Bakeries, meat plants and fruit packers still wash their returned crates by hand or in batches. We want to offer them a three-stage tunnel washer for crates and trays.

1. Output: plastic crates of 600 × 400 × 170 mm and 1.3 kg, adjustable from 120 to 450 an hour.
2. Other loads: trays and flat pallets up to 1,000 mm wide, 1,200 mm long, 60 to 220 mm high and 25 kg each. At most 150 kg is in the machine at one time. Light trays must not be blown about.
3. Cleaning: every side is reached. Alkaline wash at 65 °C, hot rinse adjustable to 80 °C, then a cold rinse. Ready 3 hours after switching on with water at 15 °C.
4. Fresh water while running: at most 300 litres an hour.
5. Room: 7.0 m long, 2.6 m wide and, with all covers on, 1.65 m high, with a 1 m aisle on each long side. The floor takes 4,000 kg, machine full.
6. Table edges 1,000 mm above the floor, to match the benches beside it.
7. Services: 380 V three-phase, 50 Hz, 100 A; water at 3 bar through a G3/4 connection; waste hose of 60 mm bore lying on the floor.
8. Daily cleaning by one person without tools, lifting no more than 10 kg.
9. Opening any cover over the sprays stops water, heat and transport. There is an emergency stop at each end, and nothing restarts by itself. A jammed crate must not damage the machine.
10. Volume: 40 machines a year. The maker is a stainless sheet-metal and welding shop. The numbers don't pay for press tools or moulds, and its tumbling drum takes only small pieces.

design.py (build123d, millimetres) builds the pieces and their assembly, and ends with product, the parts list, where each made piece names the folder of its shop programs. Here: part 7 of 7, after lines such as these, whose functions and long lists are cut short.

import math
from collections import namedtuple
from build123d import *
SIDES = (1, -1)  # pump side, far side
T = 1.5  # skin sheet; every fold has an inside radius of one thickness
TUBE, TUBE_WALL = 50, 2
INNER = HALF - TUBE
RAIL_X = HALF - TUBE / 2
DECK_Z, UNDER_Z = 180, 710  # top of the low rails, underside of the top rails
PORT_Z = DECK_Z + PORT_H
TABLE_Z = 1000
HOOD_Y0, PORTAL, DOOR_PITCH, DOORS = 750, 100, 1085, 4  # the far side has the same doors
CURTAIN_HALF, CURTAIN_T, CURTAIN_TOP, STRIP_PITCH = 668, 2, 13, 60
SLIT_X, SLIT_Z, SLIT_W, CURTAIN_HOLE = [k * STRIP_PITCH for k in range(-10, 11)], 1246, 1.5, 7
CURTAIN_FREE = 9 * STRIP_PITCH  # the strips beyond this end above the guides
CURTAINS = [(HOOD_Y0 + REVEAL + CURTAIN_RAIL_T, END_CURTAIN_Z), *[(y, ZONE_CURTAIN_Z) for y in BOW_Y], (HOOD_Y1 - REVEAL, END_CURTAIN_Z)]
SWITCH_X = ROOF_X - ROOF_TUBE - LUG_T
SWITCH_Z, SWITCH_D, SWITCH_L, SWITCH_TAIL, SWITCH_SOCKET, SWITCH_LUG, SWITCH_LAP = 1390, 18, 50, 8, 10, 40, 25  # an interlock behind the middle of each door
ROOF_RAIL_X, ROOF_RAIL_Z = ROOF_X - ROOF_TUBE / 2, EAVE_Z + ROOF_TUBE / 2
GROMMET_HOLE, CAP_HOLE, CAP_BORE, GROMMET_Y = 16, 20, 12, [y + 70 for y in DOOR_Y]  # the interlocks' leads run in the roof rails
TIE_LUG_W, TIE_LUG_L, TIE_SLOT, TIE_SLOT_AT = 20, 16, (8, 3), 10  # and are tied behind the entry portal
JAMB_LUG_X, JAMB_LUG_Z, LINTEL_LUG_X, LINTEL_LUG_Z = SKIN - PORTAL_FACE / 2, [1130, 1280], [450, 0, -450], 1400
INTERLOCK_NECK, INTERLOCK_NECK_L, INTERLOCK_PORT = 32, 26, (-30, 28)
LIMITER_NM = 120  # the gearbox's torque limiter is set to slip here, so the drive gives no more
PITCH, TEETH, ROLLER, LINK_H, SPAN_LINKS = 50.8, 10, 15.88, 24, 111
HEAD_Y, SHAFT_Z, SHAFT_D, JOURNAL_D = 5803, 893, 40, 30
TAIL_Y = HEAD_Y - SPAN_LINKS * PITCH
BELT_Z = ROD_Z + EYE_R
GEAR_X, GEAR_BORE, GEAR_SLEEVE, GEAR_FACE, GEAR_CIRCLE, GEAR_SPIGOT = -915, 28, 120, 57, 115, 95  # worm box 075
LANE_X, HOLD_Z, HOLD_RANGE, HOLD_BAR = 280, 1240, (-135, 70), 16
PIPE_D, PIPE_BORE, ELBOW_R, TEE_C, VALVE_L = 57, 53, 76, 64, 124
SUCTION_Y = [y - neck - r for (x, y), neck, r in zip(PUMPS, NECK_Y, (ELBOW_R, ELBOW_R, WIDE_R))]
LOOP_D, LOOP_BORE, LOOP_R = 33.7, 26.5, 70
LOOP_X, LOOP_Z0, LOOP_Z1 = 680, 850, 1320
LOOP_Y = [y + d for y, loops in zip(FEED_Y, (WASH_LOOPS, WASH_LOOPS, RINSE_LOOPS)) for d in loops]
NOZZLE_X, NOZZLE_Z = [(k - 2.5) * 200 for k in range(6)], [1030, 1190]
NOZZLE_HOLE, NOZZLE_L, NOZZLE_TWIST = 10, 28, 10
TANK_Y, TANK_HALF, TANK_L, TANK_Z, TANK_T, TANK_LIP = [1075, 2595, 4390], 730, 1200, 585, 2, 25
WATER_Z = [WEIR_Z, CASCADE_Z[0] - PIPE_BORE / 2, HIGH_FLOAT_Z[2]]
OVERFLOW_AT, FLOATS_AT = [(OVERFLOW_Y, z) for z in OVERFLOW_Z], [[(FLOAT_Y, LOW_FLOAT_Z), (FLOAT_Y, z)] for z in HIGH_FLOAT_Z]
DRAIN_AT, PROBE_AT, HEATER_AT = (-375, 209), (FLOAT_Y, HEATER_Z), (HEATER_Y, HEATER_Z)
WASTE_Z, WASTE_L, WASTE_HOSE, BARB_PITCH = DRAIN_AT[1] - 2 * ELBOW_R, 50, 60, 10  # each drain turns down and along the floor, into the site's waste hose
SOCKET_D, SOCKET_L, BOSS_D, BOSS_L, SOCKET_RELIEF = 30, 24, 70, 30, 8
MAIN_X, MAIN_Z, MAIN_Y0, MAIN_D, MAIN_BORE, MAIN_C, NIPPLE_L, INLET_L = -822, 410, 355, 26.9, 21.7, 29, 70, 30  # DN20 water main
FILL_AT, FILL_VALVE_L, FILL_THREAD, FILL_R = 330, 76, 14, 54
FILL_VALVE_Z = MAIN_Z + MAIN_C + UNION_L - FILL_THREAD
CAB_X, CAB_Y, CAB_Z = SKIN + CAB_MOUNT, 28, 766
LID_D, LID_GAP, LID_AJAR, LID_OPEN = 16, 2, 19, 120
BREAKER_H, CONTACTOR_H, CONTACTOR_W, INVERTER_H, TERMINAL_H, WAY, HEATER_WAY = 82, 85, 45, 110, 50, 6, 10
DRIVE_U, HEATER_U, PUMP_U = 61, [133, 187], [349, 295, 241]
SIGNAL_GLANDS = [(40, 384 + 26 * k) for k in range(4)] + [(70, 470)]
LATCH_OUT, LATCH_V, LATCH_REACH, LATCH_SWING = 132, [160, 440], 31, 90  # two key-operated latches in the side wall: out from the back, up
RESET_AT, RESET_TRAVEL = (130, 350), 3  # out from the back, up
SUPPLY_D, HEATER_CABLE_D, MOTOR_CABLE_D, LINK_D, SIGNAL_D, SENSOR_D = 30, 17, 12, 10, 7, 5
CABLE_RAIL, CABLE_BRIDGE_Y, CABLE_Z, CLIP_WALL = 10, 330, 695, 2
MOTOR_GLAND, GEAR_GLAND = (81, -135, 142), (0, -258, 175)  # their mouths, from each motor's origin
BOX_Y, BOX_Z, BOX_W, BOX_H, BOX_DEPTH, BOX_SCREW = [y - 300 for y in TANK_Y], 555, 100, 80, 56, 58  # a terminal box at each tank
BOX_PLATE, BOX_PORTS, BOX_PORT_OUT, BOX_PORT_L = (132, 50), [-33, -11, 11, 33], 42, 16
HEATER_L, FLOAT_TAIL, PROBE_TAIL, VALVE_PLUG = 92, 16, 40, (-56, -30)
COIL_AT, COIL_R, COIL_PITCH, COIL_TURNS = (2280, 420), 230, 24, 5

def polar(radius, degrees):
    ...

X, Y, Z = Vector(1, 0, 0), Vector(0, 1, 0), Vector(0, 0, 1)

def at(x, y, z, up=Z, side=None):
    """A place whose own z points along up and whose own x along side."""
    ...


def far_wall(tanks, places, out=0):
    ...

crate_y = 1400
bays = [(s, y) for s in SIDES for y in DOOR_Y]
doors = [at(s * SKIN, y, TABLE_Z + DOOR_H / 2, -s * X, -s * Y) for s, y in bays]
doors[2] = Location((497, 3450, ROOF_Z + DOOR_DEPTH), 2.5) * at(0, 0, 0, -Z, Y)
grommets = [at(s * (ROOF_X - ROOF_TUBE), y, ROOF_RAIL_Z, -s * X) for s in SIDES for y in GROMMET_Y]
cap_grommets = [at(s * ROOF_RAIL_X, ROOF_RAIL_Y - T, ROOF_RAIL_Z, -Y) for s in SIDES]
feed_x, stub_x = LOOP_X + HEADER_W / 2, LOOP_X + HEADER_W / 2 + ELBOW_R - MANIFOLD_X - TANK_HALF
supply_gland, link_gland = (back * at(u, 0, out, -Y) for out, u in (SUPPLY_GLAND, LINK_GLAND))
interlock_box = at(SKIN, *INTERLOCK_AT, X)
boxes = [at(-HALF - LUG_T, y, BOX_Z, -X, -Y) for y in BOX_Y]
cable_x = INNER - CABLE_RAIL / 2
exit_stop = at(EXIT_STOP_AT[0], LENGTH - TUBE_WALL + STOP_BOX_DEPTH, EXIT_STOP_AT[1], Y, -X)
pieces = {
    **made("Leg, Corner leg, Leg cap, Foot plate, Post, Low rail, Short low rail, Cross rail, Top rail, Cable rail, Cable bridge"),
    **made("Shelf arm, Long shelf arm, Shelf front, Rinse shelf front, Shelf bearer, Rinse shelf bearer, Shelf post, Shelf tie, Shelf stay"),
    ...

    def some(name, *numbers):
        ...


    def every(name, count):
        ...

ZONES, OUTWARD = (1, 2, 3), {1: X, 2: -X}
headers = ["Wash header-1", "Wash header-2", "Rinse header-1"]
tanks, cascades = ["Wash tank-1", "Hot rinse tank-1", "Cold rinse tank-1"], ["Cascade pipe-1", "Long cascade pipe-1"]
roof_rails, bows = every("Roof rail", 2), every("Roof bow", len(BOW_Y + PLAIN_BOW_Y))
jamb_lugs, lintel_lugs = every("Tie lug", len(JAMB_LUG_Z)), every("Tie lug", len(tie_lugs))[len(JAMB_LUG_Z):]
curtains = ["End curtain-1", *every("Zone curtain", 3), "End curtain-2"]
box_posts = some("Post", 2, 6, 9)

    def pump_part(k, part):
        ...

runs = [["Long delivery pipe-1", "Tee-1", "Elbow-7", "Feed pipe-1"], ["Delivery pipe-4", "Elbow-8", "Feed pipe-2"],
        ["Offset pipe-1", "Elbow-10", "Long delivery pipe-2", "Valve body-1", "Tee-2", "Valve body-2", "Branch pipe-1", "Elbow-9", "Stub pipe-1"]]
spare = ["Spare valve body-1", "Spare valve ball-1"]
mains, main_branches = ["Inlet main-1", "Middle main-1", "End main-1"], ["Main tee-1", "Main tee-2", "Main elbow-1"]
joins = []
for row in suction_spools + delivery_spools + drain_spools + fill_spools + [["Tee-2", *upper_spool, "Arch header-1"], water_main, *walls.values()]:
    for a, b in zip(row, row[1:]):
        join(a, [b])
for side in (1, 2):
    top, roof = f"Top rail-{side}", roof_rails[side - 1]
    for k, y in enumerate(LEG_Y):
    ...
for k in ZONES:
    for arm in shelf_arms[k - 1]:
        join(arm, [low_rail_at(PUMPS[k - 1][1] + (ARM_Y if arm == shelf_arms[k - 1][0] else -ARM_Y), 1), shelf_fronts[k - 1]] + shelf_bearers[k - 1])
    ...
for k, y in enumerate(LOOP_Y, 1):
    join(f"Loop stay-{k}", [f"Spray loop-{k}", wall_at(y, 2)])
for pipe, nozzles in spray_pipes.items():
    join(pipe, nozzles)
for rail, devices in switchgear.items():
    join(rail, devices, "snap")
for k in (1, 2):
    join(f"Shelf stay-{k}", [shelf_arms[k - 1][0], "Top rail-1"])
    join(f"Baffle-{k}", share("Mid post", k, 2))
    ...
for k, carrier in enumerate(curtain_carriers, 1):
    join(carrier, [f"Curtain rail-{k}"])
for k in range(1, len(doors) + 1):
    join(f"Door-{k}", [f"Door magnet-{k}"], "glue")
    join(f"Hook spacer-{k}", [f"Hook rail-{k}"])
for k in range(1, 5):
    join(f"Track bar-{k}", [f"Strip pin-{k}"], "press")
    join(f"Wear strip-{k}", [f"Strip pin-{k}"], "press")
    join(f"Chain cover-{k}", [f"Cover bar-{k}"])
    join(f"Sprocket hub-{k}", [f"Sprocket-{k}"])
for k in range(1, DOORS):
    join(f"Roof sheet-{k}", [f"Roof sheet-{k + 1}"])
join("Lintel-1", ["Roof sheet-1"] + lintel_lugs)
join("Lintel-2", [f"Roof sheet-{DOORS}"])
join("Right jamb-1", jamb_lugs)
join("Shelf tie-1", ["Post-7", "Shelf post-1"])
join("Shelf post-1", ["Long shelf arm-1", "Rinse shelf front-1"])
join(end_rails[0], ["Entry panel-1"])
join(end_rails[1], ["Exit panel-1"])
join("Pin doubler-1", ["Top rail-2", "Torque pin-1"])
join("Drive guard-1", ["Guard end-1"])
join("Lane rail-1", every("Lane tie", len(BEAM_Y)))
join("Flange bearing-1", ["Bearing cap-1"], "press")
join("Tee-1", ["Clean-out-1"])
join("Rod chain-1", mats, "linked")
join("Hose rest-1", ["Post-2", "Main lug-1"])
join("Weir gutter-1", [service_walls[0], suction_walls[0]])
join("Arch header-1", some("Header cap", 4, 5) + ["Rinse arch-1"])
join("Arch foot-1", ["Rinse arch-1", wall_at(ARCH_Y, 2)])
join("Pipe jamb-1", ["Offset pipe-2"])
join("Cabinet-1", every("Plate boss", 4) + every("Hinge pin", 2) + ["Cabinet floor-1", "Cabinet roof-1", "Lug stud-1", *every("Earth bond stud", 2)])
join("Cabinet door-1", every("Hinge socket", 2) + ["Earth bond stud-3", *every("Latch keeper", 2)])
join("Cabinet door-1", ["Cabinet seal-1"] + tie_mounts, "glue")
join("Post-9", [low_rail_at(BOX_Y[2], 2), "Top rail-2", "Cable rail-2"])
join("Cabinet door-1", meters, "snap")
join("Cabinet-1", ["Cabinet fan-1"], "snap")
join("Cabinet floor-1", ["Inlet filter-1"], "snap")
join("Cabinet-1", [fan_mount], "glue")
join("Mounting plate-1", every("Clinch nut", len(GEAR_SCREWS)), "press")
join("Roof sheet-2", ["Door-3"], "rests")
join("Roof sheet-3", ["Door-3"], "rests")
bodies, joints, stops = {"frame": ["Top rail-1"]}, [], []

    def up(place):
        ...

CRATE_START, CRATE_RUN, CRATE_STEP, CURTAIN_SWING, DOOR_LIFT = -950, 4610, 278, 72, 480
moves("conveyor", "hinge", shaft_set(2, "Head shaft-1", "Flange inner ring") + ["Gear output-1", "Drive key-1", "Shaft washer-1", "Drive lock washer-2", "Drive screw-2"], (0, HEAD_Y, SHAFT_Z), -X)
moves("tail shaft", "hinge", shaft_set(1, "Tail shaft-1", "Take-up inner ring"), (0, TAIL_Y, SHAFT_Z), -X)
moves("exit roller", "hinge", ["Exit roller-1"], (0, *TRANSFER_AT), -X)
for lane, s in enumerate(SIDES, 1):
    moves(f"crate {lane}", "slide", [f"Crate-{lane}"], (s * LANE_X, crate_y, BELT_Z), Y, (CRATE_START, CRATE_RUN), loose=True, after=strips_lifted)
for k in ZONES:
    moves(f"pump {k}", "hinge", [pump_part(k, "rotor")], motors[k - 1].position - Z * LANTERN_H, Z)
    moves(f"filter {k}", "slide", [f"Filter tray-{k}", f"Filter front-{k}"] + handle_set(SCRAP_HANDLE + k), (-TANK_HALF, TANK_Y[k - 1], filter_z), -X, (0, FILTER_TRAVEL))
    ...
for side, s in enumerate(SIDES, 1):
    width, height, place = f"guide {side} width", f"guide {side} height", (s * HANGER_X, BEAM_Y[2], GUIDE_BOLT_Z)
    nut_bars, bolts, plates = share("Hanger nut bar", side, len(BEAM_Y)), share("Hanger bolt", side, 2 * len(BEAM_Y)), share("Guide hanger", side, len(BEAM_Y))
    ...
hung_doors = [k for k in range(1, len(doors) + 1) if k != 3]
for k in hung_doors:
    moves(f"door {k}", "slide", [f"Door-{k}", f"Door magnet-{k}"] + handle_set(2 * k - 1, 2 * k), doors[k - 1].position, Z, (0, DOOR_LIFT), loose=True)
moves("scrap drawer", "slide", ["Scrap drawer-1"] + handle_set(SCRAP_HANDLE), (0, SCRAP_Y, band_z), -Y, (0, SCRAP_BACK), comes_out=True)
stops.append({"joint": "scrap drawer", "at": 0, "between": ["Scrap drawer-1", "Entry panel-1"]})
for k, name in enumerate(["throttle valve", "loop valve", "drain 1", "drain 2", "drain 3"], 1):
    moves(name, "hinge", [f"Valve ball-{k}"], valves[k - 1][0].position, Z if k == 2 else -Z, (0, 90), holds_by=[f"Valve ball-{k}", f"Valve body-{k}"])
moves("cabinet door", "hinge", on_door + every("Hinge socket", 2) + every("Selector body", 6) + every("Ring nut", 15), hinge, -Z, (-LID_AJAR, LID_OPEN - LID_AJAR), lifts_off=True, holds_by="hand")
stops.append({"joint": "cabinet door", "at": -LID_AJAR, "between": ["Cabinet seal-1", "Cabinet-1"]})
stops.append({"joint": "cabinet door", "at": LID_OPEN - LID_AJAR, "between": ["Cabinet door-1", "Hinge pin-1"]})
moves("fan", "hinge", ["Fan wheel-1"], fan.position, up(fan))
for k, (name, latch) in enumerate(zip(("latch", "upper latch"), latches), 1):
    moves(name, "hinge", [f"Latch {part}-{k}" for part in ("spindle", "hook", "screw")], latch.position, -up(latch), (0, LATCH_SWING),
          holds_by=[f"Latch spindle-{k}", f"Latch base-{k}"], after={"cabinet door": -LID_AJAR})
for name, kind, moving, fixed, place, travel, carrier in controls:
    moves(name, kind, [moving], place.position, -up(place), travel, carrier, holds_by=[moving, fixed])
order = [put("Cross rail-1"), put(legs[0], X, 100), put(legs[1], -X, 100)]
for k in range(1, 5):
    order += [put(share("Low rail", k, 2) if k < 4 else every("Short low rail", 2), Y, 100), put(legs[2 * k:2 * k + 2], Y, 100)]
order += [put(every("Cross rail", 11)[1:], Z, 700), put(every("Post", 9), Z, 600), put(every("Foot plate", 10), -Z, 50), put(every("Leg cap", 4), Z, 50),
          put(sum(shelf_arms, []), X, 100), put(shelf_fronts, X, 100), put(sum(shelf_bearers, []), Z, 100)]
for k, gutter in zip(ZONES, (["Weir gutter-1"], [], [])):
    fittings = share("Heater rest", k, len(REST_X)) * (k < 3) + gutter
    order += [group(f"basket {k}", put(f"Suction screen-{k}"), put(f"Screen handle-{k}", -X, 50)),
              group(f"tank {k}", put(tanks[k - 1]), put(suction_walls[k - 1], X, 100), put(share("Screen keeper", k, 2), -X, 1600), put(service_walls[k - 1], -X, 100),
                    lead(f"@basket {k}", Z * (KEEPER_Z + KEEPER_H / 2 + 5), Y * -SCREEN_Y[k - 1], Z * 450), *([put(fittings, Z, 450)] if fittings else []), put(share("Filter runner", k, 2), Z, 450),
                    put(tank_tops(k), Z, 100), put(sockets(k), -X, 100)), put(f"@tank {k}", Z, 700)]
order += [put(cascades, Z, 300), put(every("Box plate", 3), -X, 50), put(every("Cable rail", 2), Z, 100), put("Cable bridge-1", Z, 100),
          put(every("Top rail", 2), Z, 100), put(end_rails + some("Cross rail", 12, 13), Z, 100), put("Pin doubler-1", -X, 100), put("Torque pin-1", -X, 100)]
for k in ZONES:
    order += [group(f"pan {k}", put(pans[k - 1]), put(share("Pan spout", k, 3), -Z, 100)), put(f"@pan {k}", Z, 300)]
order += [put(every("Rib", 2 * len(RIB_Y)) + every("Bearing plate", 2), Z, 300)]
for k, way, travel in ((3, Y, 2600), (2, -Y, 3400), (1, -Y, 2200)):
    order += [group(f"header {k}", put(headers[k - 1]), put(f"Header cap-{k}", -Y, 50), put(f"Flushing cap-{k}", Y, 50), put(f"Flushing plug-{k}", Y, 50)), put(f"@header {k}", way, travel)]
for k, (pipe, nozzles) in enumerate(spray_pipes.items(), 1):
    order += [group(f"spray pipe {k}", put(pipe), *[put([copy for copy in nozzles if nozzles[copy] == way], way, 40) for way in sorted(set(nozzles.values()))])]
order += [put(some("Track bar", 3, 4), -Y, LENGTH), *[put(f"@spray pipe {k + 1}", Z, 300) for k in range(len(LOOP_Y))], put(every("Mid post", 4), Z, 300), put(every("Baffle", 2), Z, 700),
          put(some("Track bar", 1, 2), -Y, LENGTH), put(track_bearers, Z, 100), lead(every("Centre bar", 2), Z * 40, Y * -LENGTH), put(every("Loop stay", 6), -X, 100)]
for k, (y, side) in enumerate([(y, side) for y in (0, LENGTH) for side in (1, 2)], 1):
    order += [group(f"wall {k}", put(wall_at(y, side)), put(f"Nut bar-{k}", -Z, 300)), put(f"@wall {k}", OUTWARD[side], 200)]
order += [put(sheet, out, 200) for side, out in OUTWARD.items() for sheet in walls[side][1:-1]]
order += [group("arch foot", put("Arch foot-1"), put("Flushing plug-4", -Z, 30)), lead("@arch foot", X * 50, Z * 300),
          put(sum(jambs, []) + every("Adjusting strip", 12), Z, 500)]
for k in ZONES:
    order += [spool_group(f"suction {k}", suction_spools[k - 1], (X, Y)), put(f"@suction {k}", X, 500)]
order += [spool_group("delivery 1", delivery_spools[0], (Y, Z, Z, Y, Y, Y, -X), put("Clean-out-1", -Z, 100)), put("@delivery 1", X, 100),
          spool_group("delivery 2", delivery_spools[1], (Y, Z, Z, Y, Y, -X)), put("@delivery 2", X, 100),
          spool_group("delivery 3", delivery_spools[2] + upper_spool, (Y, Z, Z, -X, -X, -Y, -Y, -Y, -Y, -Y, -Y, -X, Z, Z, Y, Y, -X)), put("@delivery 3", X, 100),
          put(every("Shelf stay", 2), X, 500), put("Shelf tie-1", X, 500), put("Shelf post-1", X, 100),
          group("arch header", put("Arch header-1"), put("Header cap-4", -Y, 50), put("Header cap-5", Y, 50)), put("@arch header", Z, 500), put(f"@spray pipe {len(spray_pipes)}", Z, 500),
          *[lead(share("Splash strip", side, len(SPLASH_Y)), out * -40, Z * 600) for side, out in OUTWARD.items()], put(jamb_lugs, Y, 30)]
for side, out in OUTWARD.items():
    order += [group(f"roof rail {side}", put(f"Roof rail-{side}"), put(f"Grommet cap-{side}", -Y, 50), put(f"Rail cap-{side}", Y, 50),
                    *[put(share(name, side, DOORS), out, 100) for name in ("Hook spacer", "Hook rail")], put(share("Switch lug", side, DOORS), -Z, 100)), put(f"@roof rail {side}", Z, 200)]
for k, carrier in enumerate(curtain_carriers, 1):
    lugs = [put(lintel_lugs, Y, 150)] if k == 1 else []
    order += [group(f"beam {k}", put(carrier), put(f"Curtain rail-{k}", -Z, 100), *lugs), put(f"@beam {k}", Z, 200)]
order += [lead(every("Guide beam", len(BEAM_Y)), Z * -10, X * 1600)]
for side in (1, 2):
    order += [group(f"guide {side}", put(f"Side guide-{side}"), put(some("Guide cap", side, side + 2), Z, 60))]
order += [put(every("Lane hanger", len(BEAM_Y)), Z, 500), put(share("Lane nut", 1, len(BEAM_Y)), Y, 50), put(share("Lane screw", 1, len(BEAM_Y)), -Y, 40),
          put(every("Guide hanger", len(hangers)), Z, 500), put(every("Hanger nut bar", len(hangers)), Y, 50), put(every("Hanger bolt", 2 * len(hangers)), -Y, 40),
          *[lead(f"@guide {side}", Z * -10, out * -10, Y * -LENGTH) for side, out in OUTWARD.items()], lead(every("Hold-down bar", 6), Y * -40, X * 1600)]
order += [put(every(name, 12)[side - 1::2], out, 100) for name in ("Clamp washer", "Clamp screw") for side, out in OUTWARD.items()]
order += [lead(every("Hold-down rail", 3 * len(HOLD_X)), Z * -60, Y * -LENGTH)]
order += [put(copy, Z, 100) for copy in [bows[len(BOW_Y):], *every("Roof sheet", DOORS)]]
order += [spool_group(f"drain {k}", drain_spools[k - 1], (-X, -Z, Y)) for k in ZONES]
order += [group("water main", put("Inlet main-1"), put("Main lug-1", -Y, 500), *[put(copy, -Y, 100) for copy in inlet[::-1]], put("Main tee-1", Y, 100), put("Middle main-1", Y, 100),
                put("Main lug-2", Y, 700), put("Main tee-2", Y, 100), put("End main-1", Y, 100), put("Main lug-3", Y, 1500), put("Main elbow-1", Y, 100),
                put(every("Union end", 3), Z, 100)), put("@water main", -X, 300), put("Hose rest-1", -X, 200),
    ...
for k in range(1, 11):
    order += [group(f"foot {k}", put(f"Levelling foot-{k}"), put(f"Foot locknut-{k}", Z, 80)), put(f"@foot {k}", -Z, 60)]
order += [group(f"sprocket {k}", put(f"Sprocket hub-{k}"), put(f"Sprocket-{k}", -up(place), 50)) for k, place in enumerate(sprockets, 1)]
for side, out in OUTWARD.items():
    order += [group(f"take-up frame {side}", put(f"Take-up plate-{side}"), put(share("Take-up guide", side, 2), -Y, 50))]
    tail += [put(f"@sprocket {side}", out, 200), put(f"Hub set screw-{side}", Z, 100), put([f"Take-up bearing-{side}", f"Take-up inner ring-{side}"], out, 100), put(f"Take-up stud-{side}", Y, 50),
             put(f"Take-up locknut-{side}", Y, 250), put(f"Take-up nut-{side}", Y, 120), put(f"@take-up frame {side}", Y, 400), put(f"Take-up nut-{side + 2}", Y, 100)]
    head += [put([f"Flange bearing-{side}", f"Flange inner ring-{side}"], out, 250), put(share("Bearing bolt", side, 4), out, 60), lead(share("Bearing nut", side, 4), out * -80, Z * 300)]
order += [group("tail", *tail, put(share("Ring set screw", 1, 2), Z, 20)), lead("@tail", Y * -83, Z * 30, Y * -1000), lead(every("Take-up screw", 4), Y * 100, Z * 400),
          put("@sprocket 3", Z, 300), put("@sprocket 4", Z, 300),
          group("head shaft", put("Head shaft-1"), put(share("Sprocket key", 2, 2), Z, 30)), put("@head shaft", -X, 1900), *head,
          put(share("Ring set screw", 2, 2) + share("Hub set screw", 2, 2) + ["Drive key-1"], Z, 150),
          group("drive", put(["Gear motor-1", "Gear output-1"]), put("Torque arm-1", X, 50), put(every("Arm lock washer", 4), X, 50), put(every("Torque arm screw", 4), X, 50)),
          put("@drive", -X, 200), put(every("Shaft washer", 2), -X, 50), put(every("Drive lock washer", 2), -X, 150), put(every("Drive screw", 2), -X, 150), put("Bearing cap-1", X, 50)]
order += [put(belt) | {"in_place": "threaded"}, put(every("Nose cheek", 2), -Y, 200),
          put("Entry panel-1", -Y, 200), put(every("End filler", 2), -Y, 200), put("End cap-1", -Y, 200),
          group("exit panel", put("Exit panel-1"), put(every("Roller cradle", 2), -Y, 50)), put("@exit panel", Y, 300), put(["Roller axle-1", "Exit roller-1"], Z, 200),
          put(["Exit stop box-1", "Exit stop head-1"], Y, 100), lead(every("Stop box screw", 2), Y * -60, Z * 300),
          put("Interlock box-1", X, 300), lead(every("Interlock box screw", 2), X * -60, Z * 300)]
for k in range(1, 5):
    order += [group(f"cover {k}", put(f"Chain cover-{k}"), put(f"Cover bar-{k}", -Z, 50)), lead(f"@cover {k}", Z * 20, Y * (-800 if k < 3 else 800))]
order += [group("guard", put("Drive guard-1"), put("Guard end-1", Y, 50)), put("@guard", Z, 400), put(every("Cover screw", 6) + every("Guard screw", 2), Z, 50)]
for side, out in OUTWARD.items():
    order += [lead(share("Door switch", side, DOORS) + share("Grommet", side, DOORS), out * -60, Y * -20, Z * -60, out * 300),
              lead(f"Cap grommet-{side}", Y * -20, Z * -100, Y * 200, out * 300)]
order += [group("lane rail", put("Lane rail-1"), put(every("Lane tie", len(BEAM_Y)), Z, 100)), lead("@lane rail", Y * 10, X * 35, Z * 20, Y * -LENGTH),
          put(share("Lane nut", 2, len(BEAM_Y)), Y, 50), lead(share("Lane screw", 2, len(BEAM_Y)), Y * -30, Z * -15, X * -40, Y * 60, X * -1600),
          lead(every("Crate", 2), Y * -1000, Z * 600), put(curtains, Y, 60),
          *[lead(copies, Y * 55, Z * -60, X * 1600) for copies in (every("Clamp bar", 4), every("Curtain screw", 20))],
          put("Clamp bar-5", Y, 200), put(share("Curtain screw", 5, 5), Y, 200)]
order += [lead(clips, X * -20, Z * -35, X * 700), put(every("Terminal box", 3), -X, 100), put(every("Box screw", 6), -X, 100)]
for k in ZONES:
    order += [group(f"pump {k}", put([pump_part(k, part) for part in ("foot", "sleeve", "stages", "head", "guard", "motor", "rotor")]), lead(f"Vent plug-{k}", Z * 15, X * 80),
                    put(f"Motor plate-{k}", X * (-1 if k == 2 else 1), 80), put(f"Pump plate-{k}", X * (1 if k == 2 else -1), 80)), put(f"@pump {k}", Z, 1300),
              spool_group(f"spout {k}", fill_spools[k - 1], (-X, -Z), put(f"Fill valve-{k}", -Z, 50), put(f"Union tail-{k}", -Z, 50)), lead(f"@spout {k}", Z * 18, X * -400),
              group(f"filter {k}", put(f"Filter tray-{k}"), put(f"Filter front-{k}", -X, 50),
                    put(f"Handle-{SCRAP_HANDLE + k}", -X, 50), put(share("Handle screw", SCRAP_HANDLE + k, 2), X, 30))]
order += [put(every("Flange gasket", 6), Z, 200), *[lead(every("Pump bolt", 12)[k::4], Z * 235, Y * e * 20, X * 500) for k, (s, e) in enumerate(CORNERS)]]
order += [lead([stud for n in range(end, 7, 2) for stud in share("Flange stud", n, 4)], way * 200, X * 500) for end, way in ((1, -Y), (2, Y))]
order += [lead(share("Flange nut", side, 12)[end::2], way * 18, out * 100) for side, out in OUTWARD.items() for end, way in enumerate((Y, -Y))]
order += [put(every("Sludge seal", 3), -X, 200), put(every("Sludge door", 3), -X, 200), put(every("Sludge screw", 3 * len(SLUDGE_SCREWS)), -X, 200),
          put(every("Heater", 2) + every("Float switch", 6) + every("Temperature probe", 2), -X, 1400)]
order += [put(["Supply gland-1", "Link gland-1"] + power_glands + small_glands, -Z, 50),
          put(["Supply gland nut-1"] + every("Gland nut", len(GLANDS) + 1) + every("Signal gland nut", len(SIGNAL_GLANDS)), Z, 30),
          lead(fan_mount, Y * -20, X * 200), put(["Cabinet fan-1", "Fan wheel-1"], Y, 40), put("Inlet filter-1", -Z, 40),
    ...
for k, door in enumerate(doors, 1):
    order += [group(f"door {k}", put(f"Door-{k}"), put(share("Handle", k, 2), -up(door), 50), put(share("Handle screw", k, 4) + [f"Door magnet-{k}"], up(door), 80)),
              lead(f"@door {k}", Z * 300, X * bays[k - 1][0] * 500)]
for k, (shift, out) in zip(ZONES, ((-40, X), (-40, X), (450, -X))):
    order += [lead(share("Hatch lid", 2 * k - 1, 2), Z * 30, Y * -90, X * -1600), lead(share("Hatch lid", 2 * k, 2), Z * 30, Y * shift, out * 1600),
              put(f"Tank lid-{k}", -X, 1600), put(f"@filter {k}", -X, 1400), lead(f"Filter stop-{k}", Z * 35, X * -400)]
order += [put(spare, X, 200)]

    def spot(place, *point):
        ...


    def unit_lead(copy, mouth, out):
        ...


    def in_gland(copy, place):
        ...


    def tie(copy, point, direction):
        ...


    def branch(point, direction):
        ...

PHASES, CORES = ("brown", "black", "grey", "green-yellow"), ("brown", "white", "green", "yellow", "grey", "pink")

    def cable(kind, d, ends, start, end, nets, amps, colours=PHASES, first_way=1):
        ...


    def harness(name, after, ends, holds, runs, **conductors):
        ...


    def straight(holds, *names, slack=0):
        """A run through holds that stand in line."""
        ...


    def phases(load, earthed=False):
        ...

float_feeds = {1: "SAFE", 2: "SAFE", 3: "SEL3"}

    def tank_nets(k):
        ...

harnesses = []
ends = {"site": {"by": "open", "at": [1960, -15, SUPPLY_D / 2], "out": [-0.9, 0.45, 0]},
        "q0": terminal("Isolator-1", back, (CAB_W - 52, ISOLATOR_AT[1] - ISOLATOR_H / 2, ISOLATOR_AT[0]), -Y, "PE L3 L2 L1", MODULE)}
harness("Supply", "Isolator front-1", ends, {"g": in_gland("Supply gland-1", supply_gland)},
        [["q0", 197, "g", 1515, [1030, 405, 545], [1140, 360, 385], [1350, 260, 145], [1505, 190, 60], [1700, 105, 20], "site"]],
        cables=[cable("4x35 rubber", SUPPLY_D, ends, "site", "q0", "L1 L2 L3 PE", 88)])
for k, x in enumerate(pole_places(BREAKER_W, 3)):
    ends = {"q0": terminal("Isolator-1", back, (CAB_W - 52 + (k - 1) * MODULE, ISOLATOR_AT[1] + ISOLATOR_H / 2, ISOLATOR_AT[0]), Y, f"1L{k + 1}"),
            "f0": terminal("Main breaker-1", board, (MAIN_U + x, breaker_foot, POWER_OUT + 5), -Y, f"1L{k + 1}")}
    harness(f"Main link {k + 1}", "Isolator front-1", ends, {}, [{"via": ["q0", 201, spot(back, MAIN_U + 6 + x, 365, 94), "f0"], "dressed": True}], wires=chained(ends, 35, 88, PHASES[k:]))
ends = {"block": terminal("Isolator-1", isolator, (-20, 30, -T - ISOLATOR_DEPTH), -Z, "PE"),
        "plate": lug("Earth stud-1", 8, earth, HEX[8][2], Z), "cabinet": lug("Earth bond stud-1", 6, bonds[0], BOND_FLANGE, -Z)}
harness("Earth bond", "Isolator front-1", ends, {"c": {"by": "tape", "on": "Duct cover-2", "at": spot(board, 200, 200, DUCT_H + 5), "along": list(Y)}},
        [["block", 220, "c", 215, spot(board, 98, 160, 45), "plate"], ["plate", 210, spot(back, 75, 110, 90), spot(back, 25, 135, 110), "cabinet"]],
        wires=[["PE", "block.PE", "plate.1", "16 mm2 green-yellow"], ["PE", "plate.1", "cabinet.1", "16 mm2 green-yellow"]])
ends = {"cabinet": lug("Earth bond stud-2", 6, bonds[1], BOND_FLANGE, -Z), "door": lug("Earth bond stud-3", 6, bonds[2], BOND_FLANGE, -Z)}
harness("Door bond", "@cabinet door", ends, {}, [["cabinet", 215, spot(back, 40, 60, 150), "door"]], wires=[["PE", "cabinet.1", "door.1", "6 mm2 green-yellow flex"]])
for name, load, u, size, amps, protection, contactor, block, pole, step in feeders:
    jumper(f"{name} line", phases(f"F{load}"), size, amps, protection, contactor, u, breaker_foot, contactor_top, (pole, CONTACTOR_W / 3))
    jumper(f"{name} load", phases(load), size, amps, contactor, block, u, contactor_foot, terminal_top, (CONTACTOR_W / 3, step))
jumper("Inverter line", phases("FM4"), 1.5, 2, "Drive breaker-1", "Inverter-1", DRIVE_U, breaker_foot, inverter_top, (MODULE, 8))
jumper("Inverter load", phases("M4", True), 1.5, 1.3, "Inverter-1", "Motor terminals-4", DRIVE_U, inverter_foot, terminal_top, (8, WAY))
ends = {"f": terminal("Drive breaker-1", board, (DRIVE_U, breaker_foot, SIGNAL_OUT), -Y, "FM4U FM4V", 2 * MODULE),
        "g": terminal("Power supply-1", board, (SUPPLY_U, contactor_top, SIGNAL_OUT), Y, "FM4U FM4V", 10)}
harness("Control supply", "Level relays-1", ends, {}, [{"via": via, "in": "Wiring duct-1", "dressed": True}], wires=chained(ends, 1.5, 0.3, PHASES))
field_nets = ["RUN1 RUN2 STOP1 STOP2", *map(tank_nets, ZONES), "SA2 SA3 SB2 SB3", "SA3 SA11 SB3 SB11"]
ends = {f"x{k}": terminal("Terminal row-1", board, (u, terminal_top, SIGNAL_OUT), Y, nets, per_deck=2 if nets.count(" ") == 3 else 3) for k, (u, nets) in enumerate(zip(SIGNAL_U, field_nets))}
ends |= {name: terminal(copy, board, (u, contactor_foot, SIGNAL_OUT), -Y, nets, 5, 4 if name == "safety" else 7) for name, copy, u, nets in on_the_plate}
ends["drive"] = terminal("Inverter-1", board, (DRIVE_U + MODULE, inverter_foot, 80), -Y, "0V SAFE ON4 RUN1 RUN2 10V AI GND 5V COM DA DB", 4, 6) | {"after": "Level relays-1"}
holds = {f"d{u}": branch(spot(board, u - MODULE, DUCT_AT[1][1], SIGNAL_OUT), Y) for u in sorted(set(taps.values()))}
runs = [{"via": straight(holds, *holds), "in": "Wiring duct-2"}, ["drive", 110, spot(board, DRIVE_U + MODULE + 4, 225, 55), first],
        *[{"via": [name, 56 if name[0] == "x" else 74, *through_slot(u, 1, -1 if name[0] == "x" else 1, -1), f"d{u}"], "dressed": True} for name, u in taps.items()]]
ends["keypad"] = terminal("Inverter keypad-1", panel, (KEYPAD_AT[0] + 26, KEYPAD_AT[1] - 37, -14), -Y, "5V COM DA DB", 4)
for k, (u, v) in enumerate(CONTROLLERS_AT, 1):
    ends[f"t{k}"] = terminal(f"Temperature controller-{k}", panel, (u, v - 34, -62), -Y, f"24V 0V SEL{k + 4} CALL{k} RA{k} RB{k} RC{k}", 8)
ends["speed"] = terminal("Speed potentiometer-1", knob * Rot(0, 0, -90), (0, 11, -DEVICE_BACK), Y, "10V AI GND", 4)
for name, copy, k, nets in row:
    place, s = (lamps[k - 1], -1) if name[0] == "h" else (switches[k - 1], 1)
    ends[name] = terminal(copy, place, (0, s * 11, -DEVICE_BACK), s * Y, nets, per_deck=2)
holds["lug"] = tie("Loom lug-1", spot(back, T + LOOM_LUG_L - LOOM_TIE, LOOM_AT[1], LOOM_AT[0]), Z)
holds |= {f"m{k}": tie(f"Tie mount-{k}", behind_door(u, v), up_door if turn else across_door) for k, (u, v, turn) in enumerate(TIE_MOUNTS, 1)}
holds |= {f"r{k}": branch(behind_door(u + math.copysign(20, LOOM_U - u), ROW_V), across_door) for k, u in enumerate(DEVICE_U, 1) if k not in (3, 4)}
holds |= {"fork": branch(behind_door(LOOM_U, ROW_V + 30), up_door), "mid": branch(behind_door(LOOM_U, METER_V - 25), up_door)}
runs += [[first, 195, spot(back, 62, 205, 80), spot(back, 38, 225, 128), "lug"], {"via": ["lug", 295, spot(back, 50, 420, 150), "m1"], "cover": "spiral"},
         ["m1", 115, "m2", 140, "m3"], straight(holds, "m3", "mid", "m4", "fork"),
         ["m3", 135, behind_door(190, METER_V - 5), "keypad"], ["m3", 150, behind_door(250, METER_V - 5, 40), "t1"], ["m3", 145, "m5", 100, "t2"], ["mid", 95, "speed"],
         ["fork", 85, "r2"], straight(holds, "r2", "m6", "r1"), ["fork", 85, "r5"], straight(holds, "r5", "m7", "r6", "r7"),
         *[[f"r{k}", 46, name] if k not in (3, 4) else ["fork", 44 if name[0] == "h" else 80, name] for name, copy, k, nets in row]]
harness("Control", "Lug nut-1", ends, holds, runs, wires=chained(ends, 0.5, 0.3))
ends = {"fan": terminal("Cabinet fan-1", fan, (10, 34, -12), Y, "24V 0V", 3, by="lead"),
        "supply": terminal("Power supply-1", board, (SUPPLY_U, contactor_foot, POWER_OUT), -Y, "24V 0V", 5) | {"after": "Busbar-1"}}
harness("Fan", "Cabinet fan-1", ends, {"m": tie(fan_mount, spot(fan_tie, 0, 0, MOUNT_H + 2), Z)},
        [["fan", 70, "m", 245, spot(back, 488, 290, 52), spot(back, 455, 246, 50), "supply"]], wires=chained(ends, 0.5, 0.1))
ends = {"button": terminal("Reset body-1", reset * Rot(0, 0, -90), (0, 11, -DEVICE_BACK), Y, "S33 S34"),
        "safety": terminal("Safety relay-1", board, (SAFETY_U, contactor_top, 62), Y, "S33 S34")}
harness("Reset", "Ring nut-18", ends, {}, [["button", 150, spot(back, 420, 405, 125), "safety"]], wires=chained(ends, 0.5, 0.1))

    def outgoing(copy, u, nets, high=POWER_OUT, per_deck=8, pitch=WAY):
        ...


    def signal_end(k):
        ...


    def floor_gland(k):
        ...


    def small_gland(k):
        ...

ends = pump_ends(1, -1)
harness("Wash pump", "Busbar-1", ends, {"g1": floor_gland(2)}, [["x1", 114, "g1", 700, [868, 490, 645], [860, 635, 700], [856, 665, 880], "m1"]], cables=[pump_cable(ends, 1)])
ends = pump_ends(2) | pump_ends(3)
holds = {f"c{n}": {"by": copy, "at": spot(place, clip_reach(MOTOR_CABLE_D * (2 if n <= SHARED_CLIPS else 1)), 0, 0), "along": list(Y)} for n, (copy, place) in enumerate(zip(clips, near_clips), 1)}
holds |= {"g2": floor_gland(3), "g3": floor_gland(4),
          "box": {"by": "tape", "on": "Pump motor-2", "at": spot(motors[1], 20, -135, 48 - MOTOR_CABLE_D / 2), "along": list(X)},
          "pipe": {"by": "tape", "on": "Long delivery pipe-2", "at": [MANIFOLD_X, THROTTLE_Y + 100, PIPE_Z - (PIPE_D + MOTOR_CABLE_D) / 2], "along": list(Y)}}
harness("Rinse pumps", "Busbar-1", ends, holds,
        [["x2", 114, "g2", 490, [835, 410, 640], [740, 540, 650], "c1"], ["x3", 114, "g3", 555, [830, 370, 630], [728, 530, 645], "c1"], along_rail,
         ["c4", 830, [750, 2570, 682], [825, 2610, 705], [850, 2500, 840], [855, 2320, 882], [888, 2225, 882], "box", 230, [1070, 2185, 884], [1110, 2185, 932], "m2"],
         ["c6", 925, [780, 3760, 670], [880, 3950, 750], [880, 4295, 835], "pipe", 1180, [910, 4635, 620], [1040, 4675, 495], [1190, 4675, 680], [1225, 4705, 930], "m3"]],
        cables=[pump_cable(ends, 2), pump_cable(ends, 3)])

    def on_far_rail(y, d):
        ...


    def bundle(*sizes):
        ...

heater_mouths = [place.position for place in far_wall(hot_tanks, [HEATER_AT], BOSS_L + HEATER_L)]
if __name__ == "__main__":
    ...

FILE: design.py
    ends = {"x0": outgoing("Motor terminals-4", DRIVE_U, phases("M4", True)), "m4": unit_lead("Gear motor-1", spot(at(GEAR_X, HEAD_Y, SHAFT_Z), *GEAR_GLAND), -Y)}
    cables = [cable("4x1.5 screened", MOTOR_CABLE_D, ends, "x0", "m4", phases("M4", True), 1.3)]
    for n, mouth in enumerate(heater_mouths, 1):
        ends |= {f"x{n}": outgoing(f"Heater terminals-{n}", HEATER_U[n - 1], phases(f"E{n}", True), pitch=HEATER_WAY), f"e{n}": unit_lead(f"Heater-{n}", mouth, -X)}
        cables += [cable("4x10 rubber", HEATER_CABLE_D, ends, f"x{n}", f"e{n}", phases(f"E{n}", True), 27.4)]
    bridge = {f"b{k}": tie("Cable bridge-1", (x, CABLE_BRIDGE_Y - (CABLE_RAIL + bundle(MOTOR_CABLE_D, HEATER_CABLE_D, HEATER_CABLE_D)) / 2, CABLE_Z), X) for k, x in enumerate((500, 0, -500))}
    rail = {f"r{k}": on_far_rail(y, bundle(MOTOR_CABLE_D, HEATER_CABLE_D) if y < BOX_Y[1] else MOTOR_CABLE_D) for k, y in enumerate((470, 1100, 1580, 1930, 2540, 3020, 3500, 3800, 4460, 4800, 5160))}
    drops = {f"p{k}": tie(box_posts[k - 1], (-RAIL_X, BOX_Y[k - 1] - (TUBE + HEATER_CABLE_D) / 2, 470), Z) for k in (1, 2)}
    outlets = {f"g{n}": floor_gland(k) for n, k in enumerate((1, 5, 6))}
    runs = [[f"x{n}", inside, f"g{n}", below, [790, outlets[f"g{n}"]["at"][1] + 20, z], "b0"] for n, (inside, below, z) in enumerate(((115, 510, 672), (114, 490, 655), (114, 470, 655)))]
    runs += [{"via": straight(bridge, *bridge, slack=1), "cover": "ties"}, ["b2", 330, [-665, 345, 672], "r0"], straight(rail, *rail, slack=1),
             ["b2", 730, [-680, 345, 660], [-775, 600, 640], "p1"], ["r3", 520, [-722, 2030, 672], [-765, 2200, 630], "p2"], ["r10", 755, [-790, 5270, 668], [-890, 5320, 760], [GEAR_X, 5350, 980], "m4"]]
    for n, mouth in enumerate(heater_mouths):
        runs += [[f"p{n + 1}", 520, [-825, BOX_Y[n] - 35, 345], [-935, BOX_Y[n] + 40, 300], list(mouth + Vector(-90, -55, 5)), f"e{n + 1}"]]
    harness("Heaters and conveyor", "Plate screw-1", ends, outlets | bridge | rail | drops, runs, cables=cables)

    ends = {f"x{k}": signal_end(k) for k in ZONES} | {f"box{k}": unit_lead(f"Terminal box-{k}", spot(box, 0, BOX_H / 2 + BOX_PORT_L, BOX_PORT_OUT), Z) for k, box in enumerate(boxes, 1)}
    bridge = {f"b{k}": tie("Cable bridge-1", (x, CABLE_BRIDGE_Y + (CABLE_RAIL + bundle(*[SIGNAL_D] * 3)) / 2, CABLE_Z), X) for k, x in enumerate((560, 90, -380))}
    rail = {f"r{k}": tie("Cable rail-2", (4 - INNER, y, CABLE_Z - (CABLE_RAIL + bundle(*[SIGNAL_D] * (2 if y < BOX_Y[1] else 1))) / 2), Y)
            for k, y in enumerate((1060, 1340, 1880, 2050, 2650, 3100, 3400, 3850))}
    runs = [[f"x{k}", inside, f"g{k}", 355 + 10 * k, [800, CAB_Y + SIGNAL_GLANDS[k - 1][1] - 10, 688], "b0"] for k, inside in zip(ZONES, (115, 115, 120))]
    runs += [straight(bridge, *bridge, slack=1), ["b2", 955, [-620, 430, 655], [-715, 600, 665], [-730, 800, 672], "r0"], straight(rail, *rail, slack=0.4), ["b2", 735, [-620, 450, 640], [-800, 660, 678], "box1"],
             ["r3", 315, [-825, BOX_Y[1] - 70, 678], "box2"], ["r7", 310, [-825, BOX_Y[2] - 70, 678], "box3"]]
    harness("Tank signals", "Busbar-1", ends, {f"g{k}": small_gland(k) for k in ZONES} | bridge | rail, runs,
            cables=[cable("6x0.5 screened", SIGNAL_D, ends, f"x{k}", f"box{k}", tank_nets(k), 0.4, CORES) for k in ZONES])

    for k, (y, box) in enumerate(zip(TANK_Y, boxes), 1):
        low, high, probe = (place.position for place in far_wall([y], FLOATS_AT[k - 1], SOCKET_L + FLOAT_TAIL) + far_wall([y], [PROBE_AT], SOCKET_L + PROBE_TAIL))
        plug = Vector(MAIN_X + VALVE_PLUG[0], y + FILL_AT + VALVE_PLUG[1], FILL_VALVE_Z)
        on_main = {name: tie(mains[k - 1], (MAIN_X - (MAIN_D + SENSOR_D) / 2, y + d, MAIN_Z), Y) for name, d in (("a", 200), ("b", -120))}
        sensors = [("fill valve", unit_lead(f"Fill valve-{k}", plug, -Z), f"FILL{k} 0V", on_main, [155, *straight(on_main, "a", "b", slack=1), 205]),
                   ("high float", unit_lead(f"Float switch-{2 * k}", high, -X), f"{float_feeds[k]} FILL{k}", {}, [145 if k < 3 else 180, [high.X - 52, high.Y - 35, 445]]),
                   ("low float", unit_lead(f"Float switch-{2 * k - 1}", low, -X), f"{float_feeds[k]} LOW{k}", {}, [235, list(low + Vector(-72, -25, 25))]),
                   ("probe", unit_lead(f"Temperature probe-{k}", probe, -X), f"RA{k} RB{k} RC{k}", {}, [335, list(probe + Vector(-50, -20, 35)), list(probe + Vector(-62, -42, 140))])]
        for (name, device, nets, holds, via), x in zip(sensors[:4 if k < 3 else 3], BOX_PORTS):
            ends = {"unit": device, "box": unit_lead(f"Terminal box-{k}", spot(box, x, -BOX_H / 2 - BOX_PORT_L, BOX_PORT_OUT), -Z)}
            harness(f"Tank {k} {name}", "Busbar-1", ends, holds, [["unit", *via, "box"]], cables=[cable(f"{len(nets.split())}x0.5", SENSOR_D, ends, "unit", "box", nets, 0.35, CORES)])

    ends = {"x": signal_end(4), "stop": unit_lead("Exit stop box-1", spot(exit_stop, 0, -54, -30), -Z)}
    rail = {f"r{y}": tie("Cable rail-1", (cable_x, y, CABLE_Z + (CABLE_RAIL + SENSOR_D) / 2), Y) for y in [600, *range(975, 6000, 590)]}
    harness("Exit stop", "Busbar-1", ends, {"g": small_gland(4)} | rail,
            [["x", 120, "g", 225, [825, 500, 702], [760, 540, 703], *straight(rail, *rail, slack=1), 505, [690, 5890, 698], [635, 6030, 695], [620, 6068, 740], "stop"]],
            cables=[cable("4x0.34", SENSOR_D, ends, "x", "stop", field_nets[4], 0.1, CORES)])

    # From each interlock's sealed stainless M12 plug a jacketed lead runs unbroken to the interlock box, where the eight are linked in series.
    # The leads climb the near jamb; four enter the near roof rail, and four cross behind the lintel to the far one

    ends = {"box": unit_lead("Interlock box-1", spot(interlock_box, 0, 0, -INTERLOCK_NECK_L), -X)}
    jamb_y, lintel_y = (HOOD_Y0 + T + TIE_LUG_L + bundle(*[SENSOR_D] * count) / 2 for count in (len(doors), DOORS))
    on_jamb = {f"j{k}": tie(copy, (JAMB_LUG_X - 1, jamb_y, z), Z) for k, (copy, z) in enumerate(zip(jamb_lugs, JAMB_LUG_Z))}
    on_lintel = {f"l{k}": tie(copy, (x, lintel_y, LINTEL_LUG_Z + 1), X) for k, (copy, x) in enumerate(zip(lintel_lugs, LINTEL_LUG_X))}
    eyes = zip(every("Grommet", len(grommets)) + every("Cap grommet", 2), grommets + cap_grommets)
    holds = {f"t{k}": {"by": copy, "at": list(place.position), "along": list(up(place))} for k, (copy, place) in enumerate(eyes, 1)}
    holds |= {"fork": branch((JAMB_LUG_X - 1, jamb_y, JAMB_LUG_Z[-1] + 60), Z)} | on_jamb | on_lintel
    runs = [{"via": ["box", 370, [715, 690, 880], [725, 770, 990], *straight(holds, *on_jamb, "fork", slack=0.4)], "cover": "ties"}, ["fork", 120, f"t{len(doors) + 1}"],
            {"via": ["fork", 315, *straight(holds, *on_lintel, slack=1), 315, [50 - ROOF_RAIL_X, lintel_y, ROOF_RAIL_Z - 5], f"t{len(doors) + 2}"], "cover": "ties"}]
    cables = []
    for k, (s, y) in enumerate(bays, 1):
        ends[f"s{k}"] = {"on": f"Door switch-{k}", "by": "M12 4", "at": [s * (SWITCH_X - SWITCH_TAIL - SWITCH_SOCKET), y, SWITCH_Z], "out": list(-s * X), "fitted_in_place": True}
        cables += [cable("4x0.34 silicone", SENSOR_D, ends, f"s{k}", "box", f"SA{k + 2} SA{k + 3} SB{k + 2} SB{k + 3}", 0.1, CORES, first_way=4 * k - 3)]
        runs += [[f"t{k}", 185, [s * (SWITCH_X - 95), y + 35, SWITCH_Z + 25], f"s{k}"]]
    for side, s in enumerate(SIDES):
        *taps, last = [[s * (ROOF_RAIL_X + 10), y - 32, ROOF_RAIL_Z] for y in GROMMET_Y]
        trunk = {f"y{k}": branch(point, Y) for k, point in enumerate(taps, side * DOORS + 1)}
        holds |= trunk
        via = [*straight(holds, f"t{len(doors) + side + 1}", *trunk, slack=1), DOOR_PITCH + 50, last, f"t{(side + 1) * DOORS}"]
        runs += [{"via": via, "in": roof_rails[side]}, *[[name, 47, name.replace("y", "t")] for name in trunk]]
    harness("Door switches", "Cap grommet-2", ends, holds, runs, cables=cables)

    ends = {"x": signal_end(5), "box": unit_lead("Interlock box-1", spot(interlock_box, INTERLOCK_PORT[0], -BOX_H / 2 - BOX_PORT_L, INTERLOCK_PORT[1]), -Z)}
    harness("Interlock box", "Busbar-1", ends, {"g": small_gland(5)}, [["x", 125, "g", 245, [862, 560, 700], "box"]], cables=[cable("4x0.34", SENSOR_D, ends, "x", "box", field_nets[5], 0.1, CORES)])

    coil = [list(Vector(*COIL_AT, LINK_D / 2) + Vector(polar(COIL_R - COIL_PITCH * a / 360, -a))) for a in range(0, 360 * COIL_TURNS + 1, 30)]
    ends = {"x": signal_end(0), "next": {"by": "open", "at": coil[-1], "out": [0, 1, 0]}}
    harness("Link", "Busbar-1", ends, {"g": in_gland("Link gland-1", link_gland)},
            [["x", 145, "g", 8040, [945, 385, 360], [995, 395, 205], [1075, 410, 85], *[[x, y, LINK_D / 2] for x, y in ((1270, 445), (1680, 600), (2120, 750), (2390, 730))], *coil[:-1], "next"]],
            cables=[cable("4x1.5 rubber", LINK_D, ends, "x", "next", field_nets[0], 0.5, ("brown", "black", "grey", "blue"))])

    # Water: from each tank through its pump to a nozzle of its last loop, and out of each tank's drain

    flows = [{"of": "water", "bar": 4, "in": [TANK_HALF + 10, y, PORT_Z], "out": [NOZZLE_X[0], loop_y, LOOP_Z1 - (LOOP_D + NOZZLE_L) / 2], "bore": 3}
             for y, loop_y in zip(SUCTION_Y, LOOP_Y[1::2])]
    flows[2] |= {"open": {"throttle valve": 0}, "shut": {"throttle valve": 90}}
    flows += [{"of": "water", "bar": 0.04, "in": [-TANK_HALF - 10, y + DRAIN_AT[0], DRAIN_AT[1]], "out": [stub_x - VALVE_L - ELBOW_R, y + DRAIN_AT[0] + ELBOW_R + WASTE_L - 5, WASTE_Z],
               "open": {f"drain {k}": 90}, "shut": {f"drain {k}": 0}, "bore": 45} for k, y in enumerate(TANK_Y, 1)]


    def running(travel, seconds=0.22):
        run = travel - CRATE_START
        move = {"crate 1": travel, "crate 2": travel, "conveyor": round(run * 360 / (TEETH * PITCH), 1), "fan": run, **{f"pump {k}": 2 * run for k in ZONES}}
        for k, (y, z) in enumerate(CURTAINS, 1):
            move[f"curtain {k}"] = CURTAIN_SWING if -300 - CRATE_STEP < crate_y + travel - y < 540 + CRATE_STEP else 0
        return {"move": move, "seconds": seconds, "steady": True}

    show = [*[{"move": move, "seconds": 0.02} for move in ({"curtain 1": CURTAIN_SWING}, {"crate 1": CRATE_START, "crate 2": CRATE_START}, {"curtain 1": 0})],
            {"move": {"cabinet door": -LID_AJAR, **{f"guide {side} {way}": travel for side in (1, 2) for way, travel in (("width", 25), ("height", 30))}}, "seconds": 0.5},
            {"move": {"latch": LATCH_SWING, "upper latch": LATCH_SWING, "main switch": 90, "reset": RESET_TRAVEL}, "seconds": 0.2},
            {"move": {"reset": 0, "speed knob": 200, **{f"selector {k}": 90 for k in range(1, 7)}}, "seconds": 0.3},
            running(CRATE_START + CRATE_STEP // 2, 0.11), running(CRATE_START + CRATE_STEP, 0.11),
            *[running(travel) for travel in range(CRATE_START + 2 * CRATE_STEP, CRATE_RUN + 1, CRATE_STEP)],
            {"move": {"emergency stop": 4}, "seconds": 0.1},
            {"move": {**{f"door {k}": DOOR_LIFT for k in hung_doors}, **{f"hold-down {k}": HOLD_RANGE[1] for k in ZONES}, **{f"drain {k}": 90 for k in ZONES},
                      "scrap drawer": 25, "filter 1": 600}, "seconds": 1}]

    mates = [["Inlet socket-1", "G3/4 port"], ["Sensor socket-1", "G1/2 port"], ["Head shaft-1", "keyed shaft 28", [GEAR_X, HEAD_Y, SHAFT_Z], [1, 0, 0]], ["Sprocket hub-1", "keyed hub 40"],
             ["Near exit wall-1", "UCF 206 frame"], ["Cabinet door-1", "22 hole"], ["Cabinet door-1", "cutout 72"], ["Pump foot-1", "PN16 flange 65"]]

    product = {
        "name": "Three-stage tunnel crate and tray washer",
        "yearly": 40,
        "pieces": pieces,
        "bodies": bodies,
        "joins": joins,
        "joints": joints,
        "stops": stops,
        "couples": [{"follows": "tail shaft", "drive": "conveyor", "between": some("Sprocket", side, side + 2), "belt": "Rod chain-1"} for side in (1, 2)],
        "bends": [["Cabinet seal-1", lip] for lip in ("Cabinet-1", "Cabinet roof-1", "Cabinet floor-1")],
        "limbs": [{"name": f"curtain {k}", "of": copy, "box": [[-CURTAIN_FREE, -1, TABLE_Z - z - 1], [CURTAIN_FREE, CURTAIN_T + 1, SLIT_Z - z]],
                   "at": [0, y + CURTAIN_T / 2, SLIT_Z], "axis": [1, 0, 0], "range": [0, 85]} for k, (copy, (y, z)) in enumerate(zip(curtains, CURTAINS), 1)],
        "drives": [{"joint": "conveyor", "by": ["Gear motor-1", "Gear output-1"], "rated": LIMITER_NM, "peak": LIMITER_NM, "speed": 35.4, "brake": False},
                   {"joint": "fan", "by": ["Cabinet fan-1", "Fan wheel-1"], "rated": 0.002, "peak": 0.004, "speed": 24000, "brake": False},
                   *[{"joint": f"pump {k}", "by": [pump_part(k, "motor"), pump_part(k, "rotor")], "rated": 18, "peak": 40, "speed": 17400, "brake": False} for k in ZONES]],
        "tools": [{"on": "Belt mesh-6", "at": [0, TAIL_Y + 55 * PITCH, BELT_Z], "payload_kg": 150}],
        "fills": [{"in": tank, "of": "water", "litres": round(2 * TANK_HALF * TANK_L * (z - DECK_Z - TANK_T) / 1e6)} for tank, z in zip(tanks, WATER_Z)],
        "beside": spare,
        "harnesses": harnesses,
        "order": order,
        "show": show,
        "spec": {"grams": 3150000, "size": [6200, 2300, 1550], "volts": 380, "watts": 53000, "mates": mates, "flows": flows,
                 "loads": [{"in": header, "bar": 5} for header in headers] + [{"joint": "conveyor", "newton_metres": 190}],
                 "hot": {copy: 100 for copy in every("Heater", 2)}},
    }
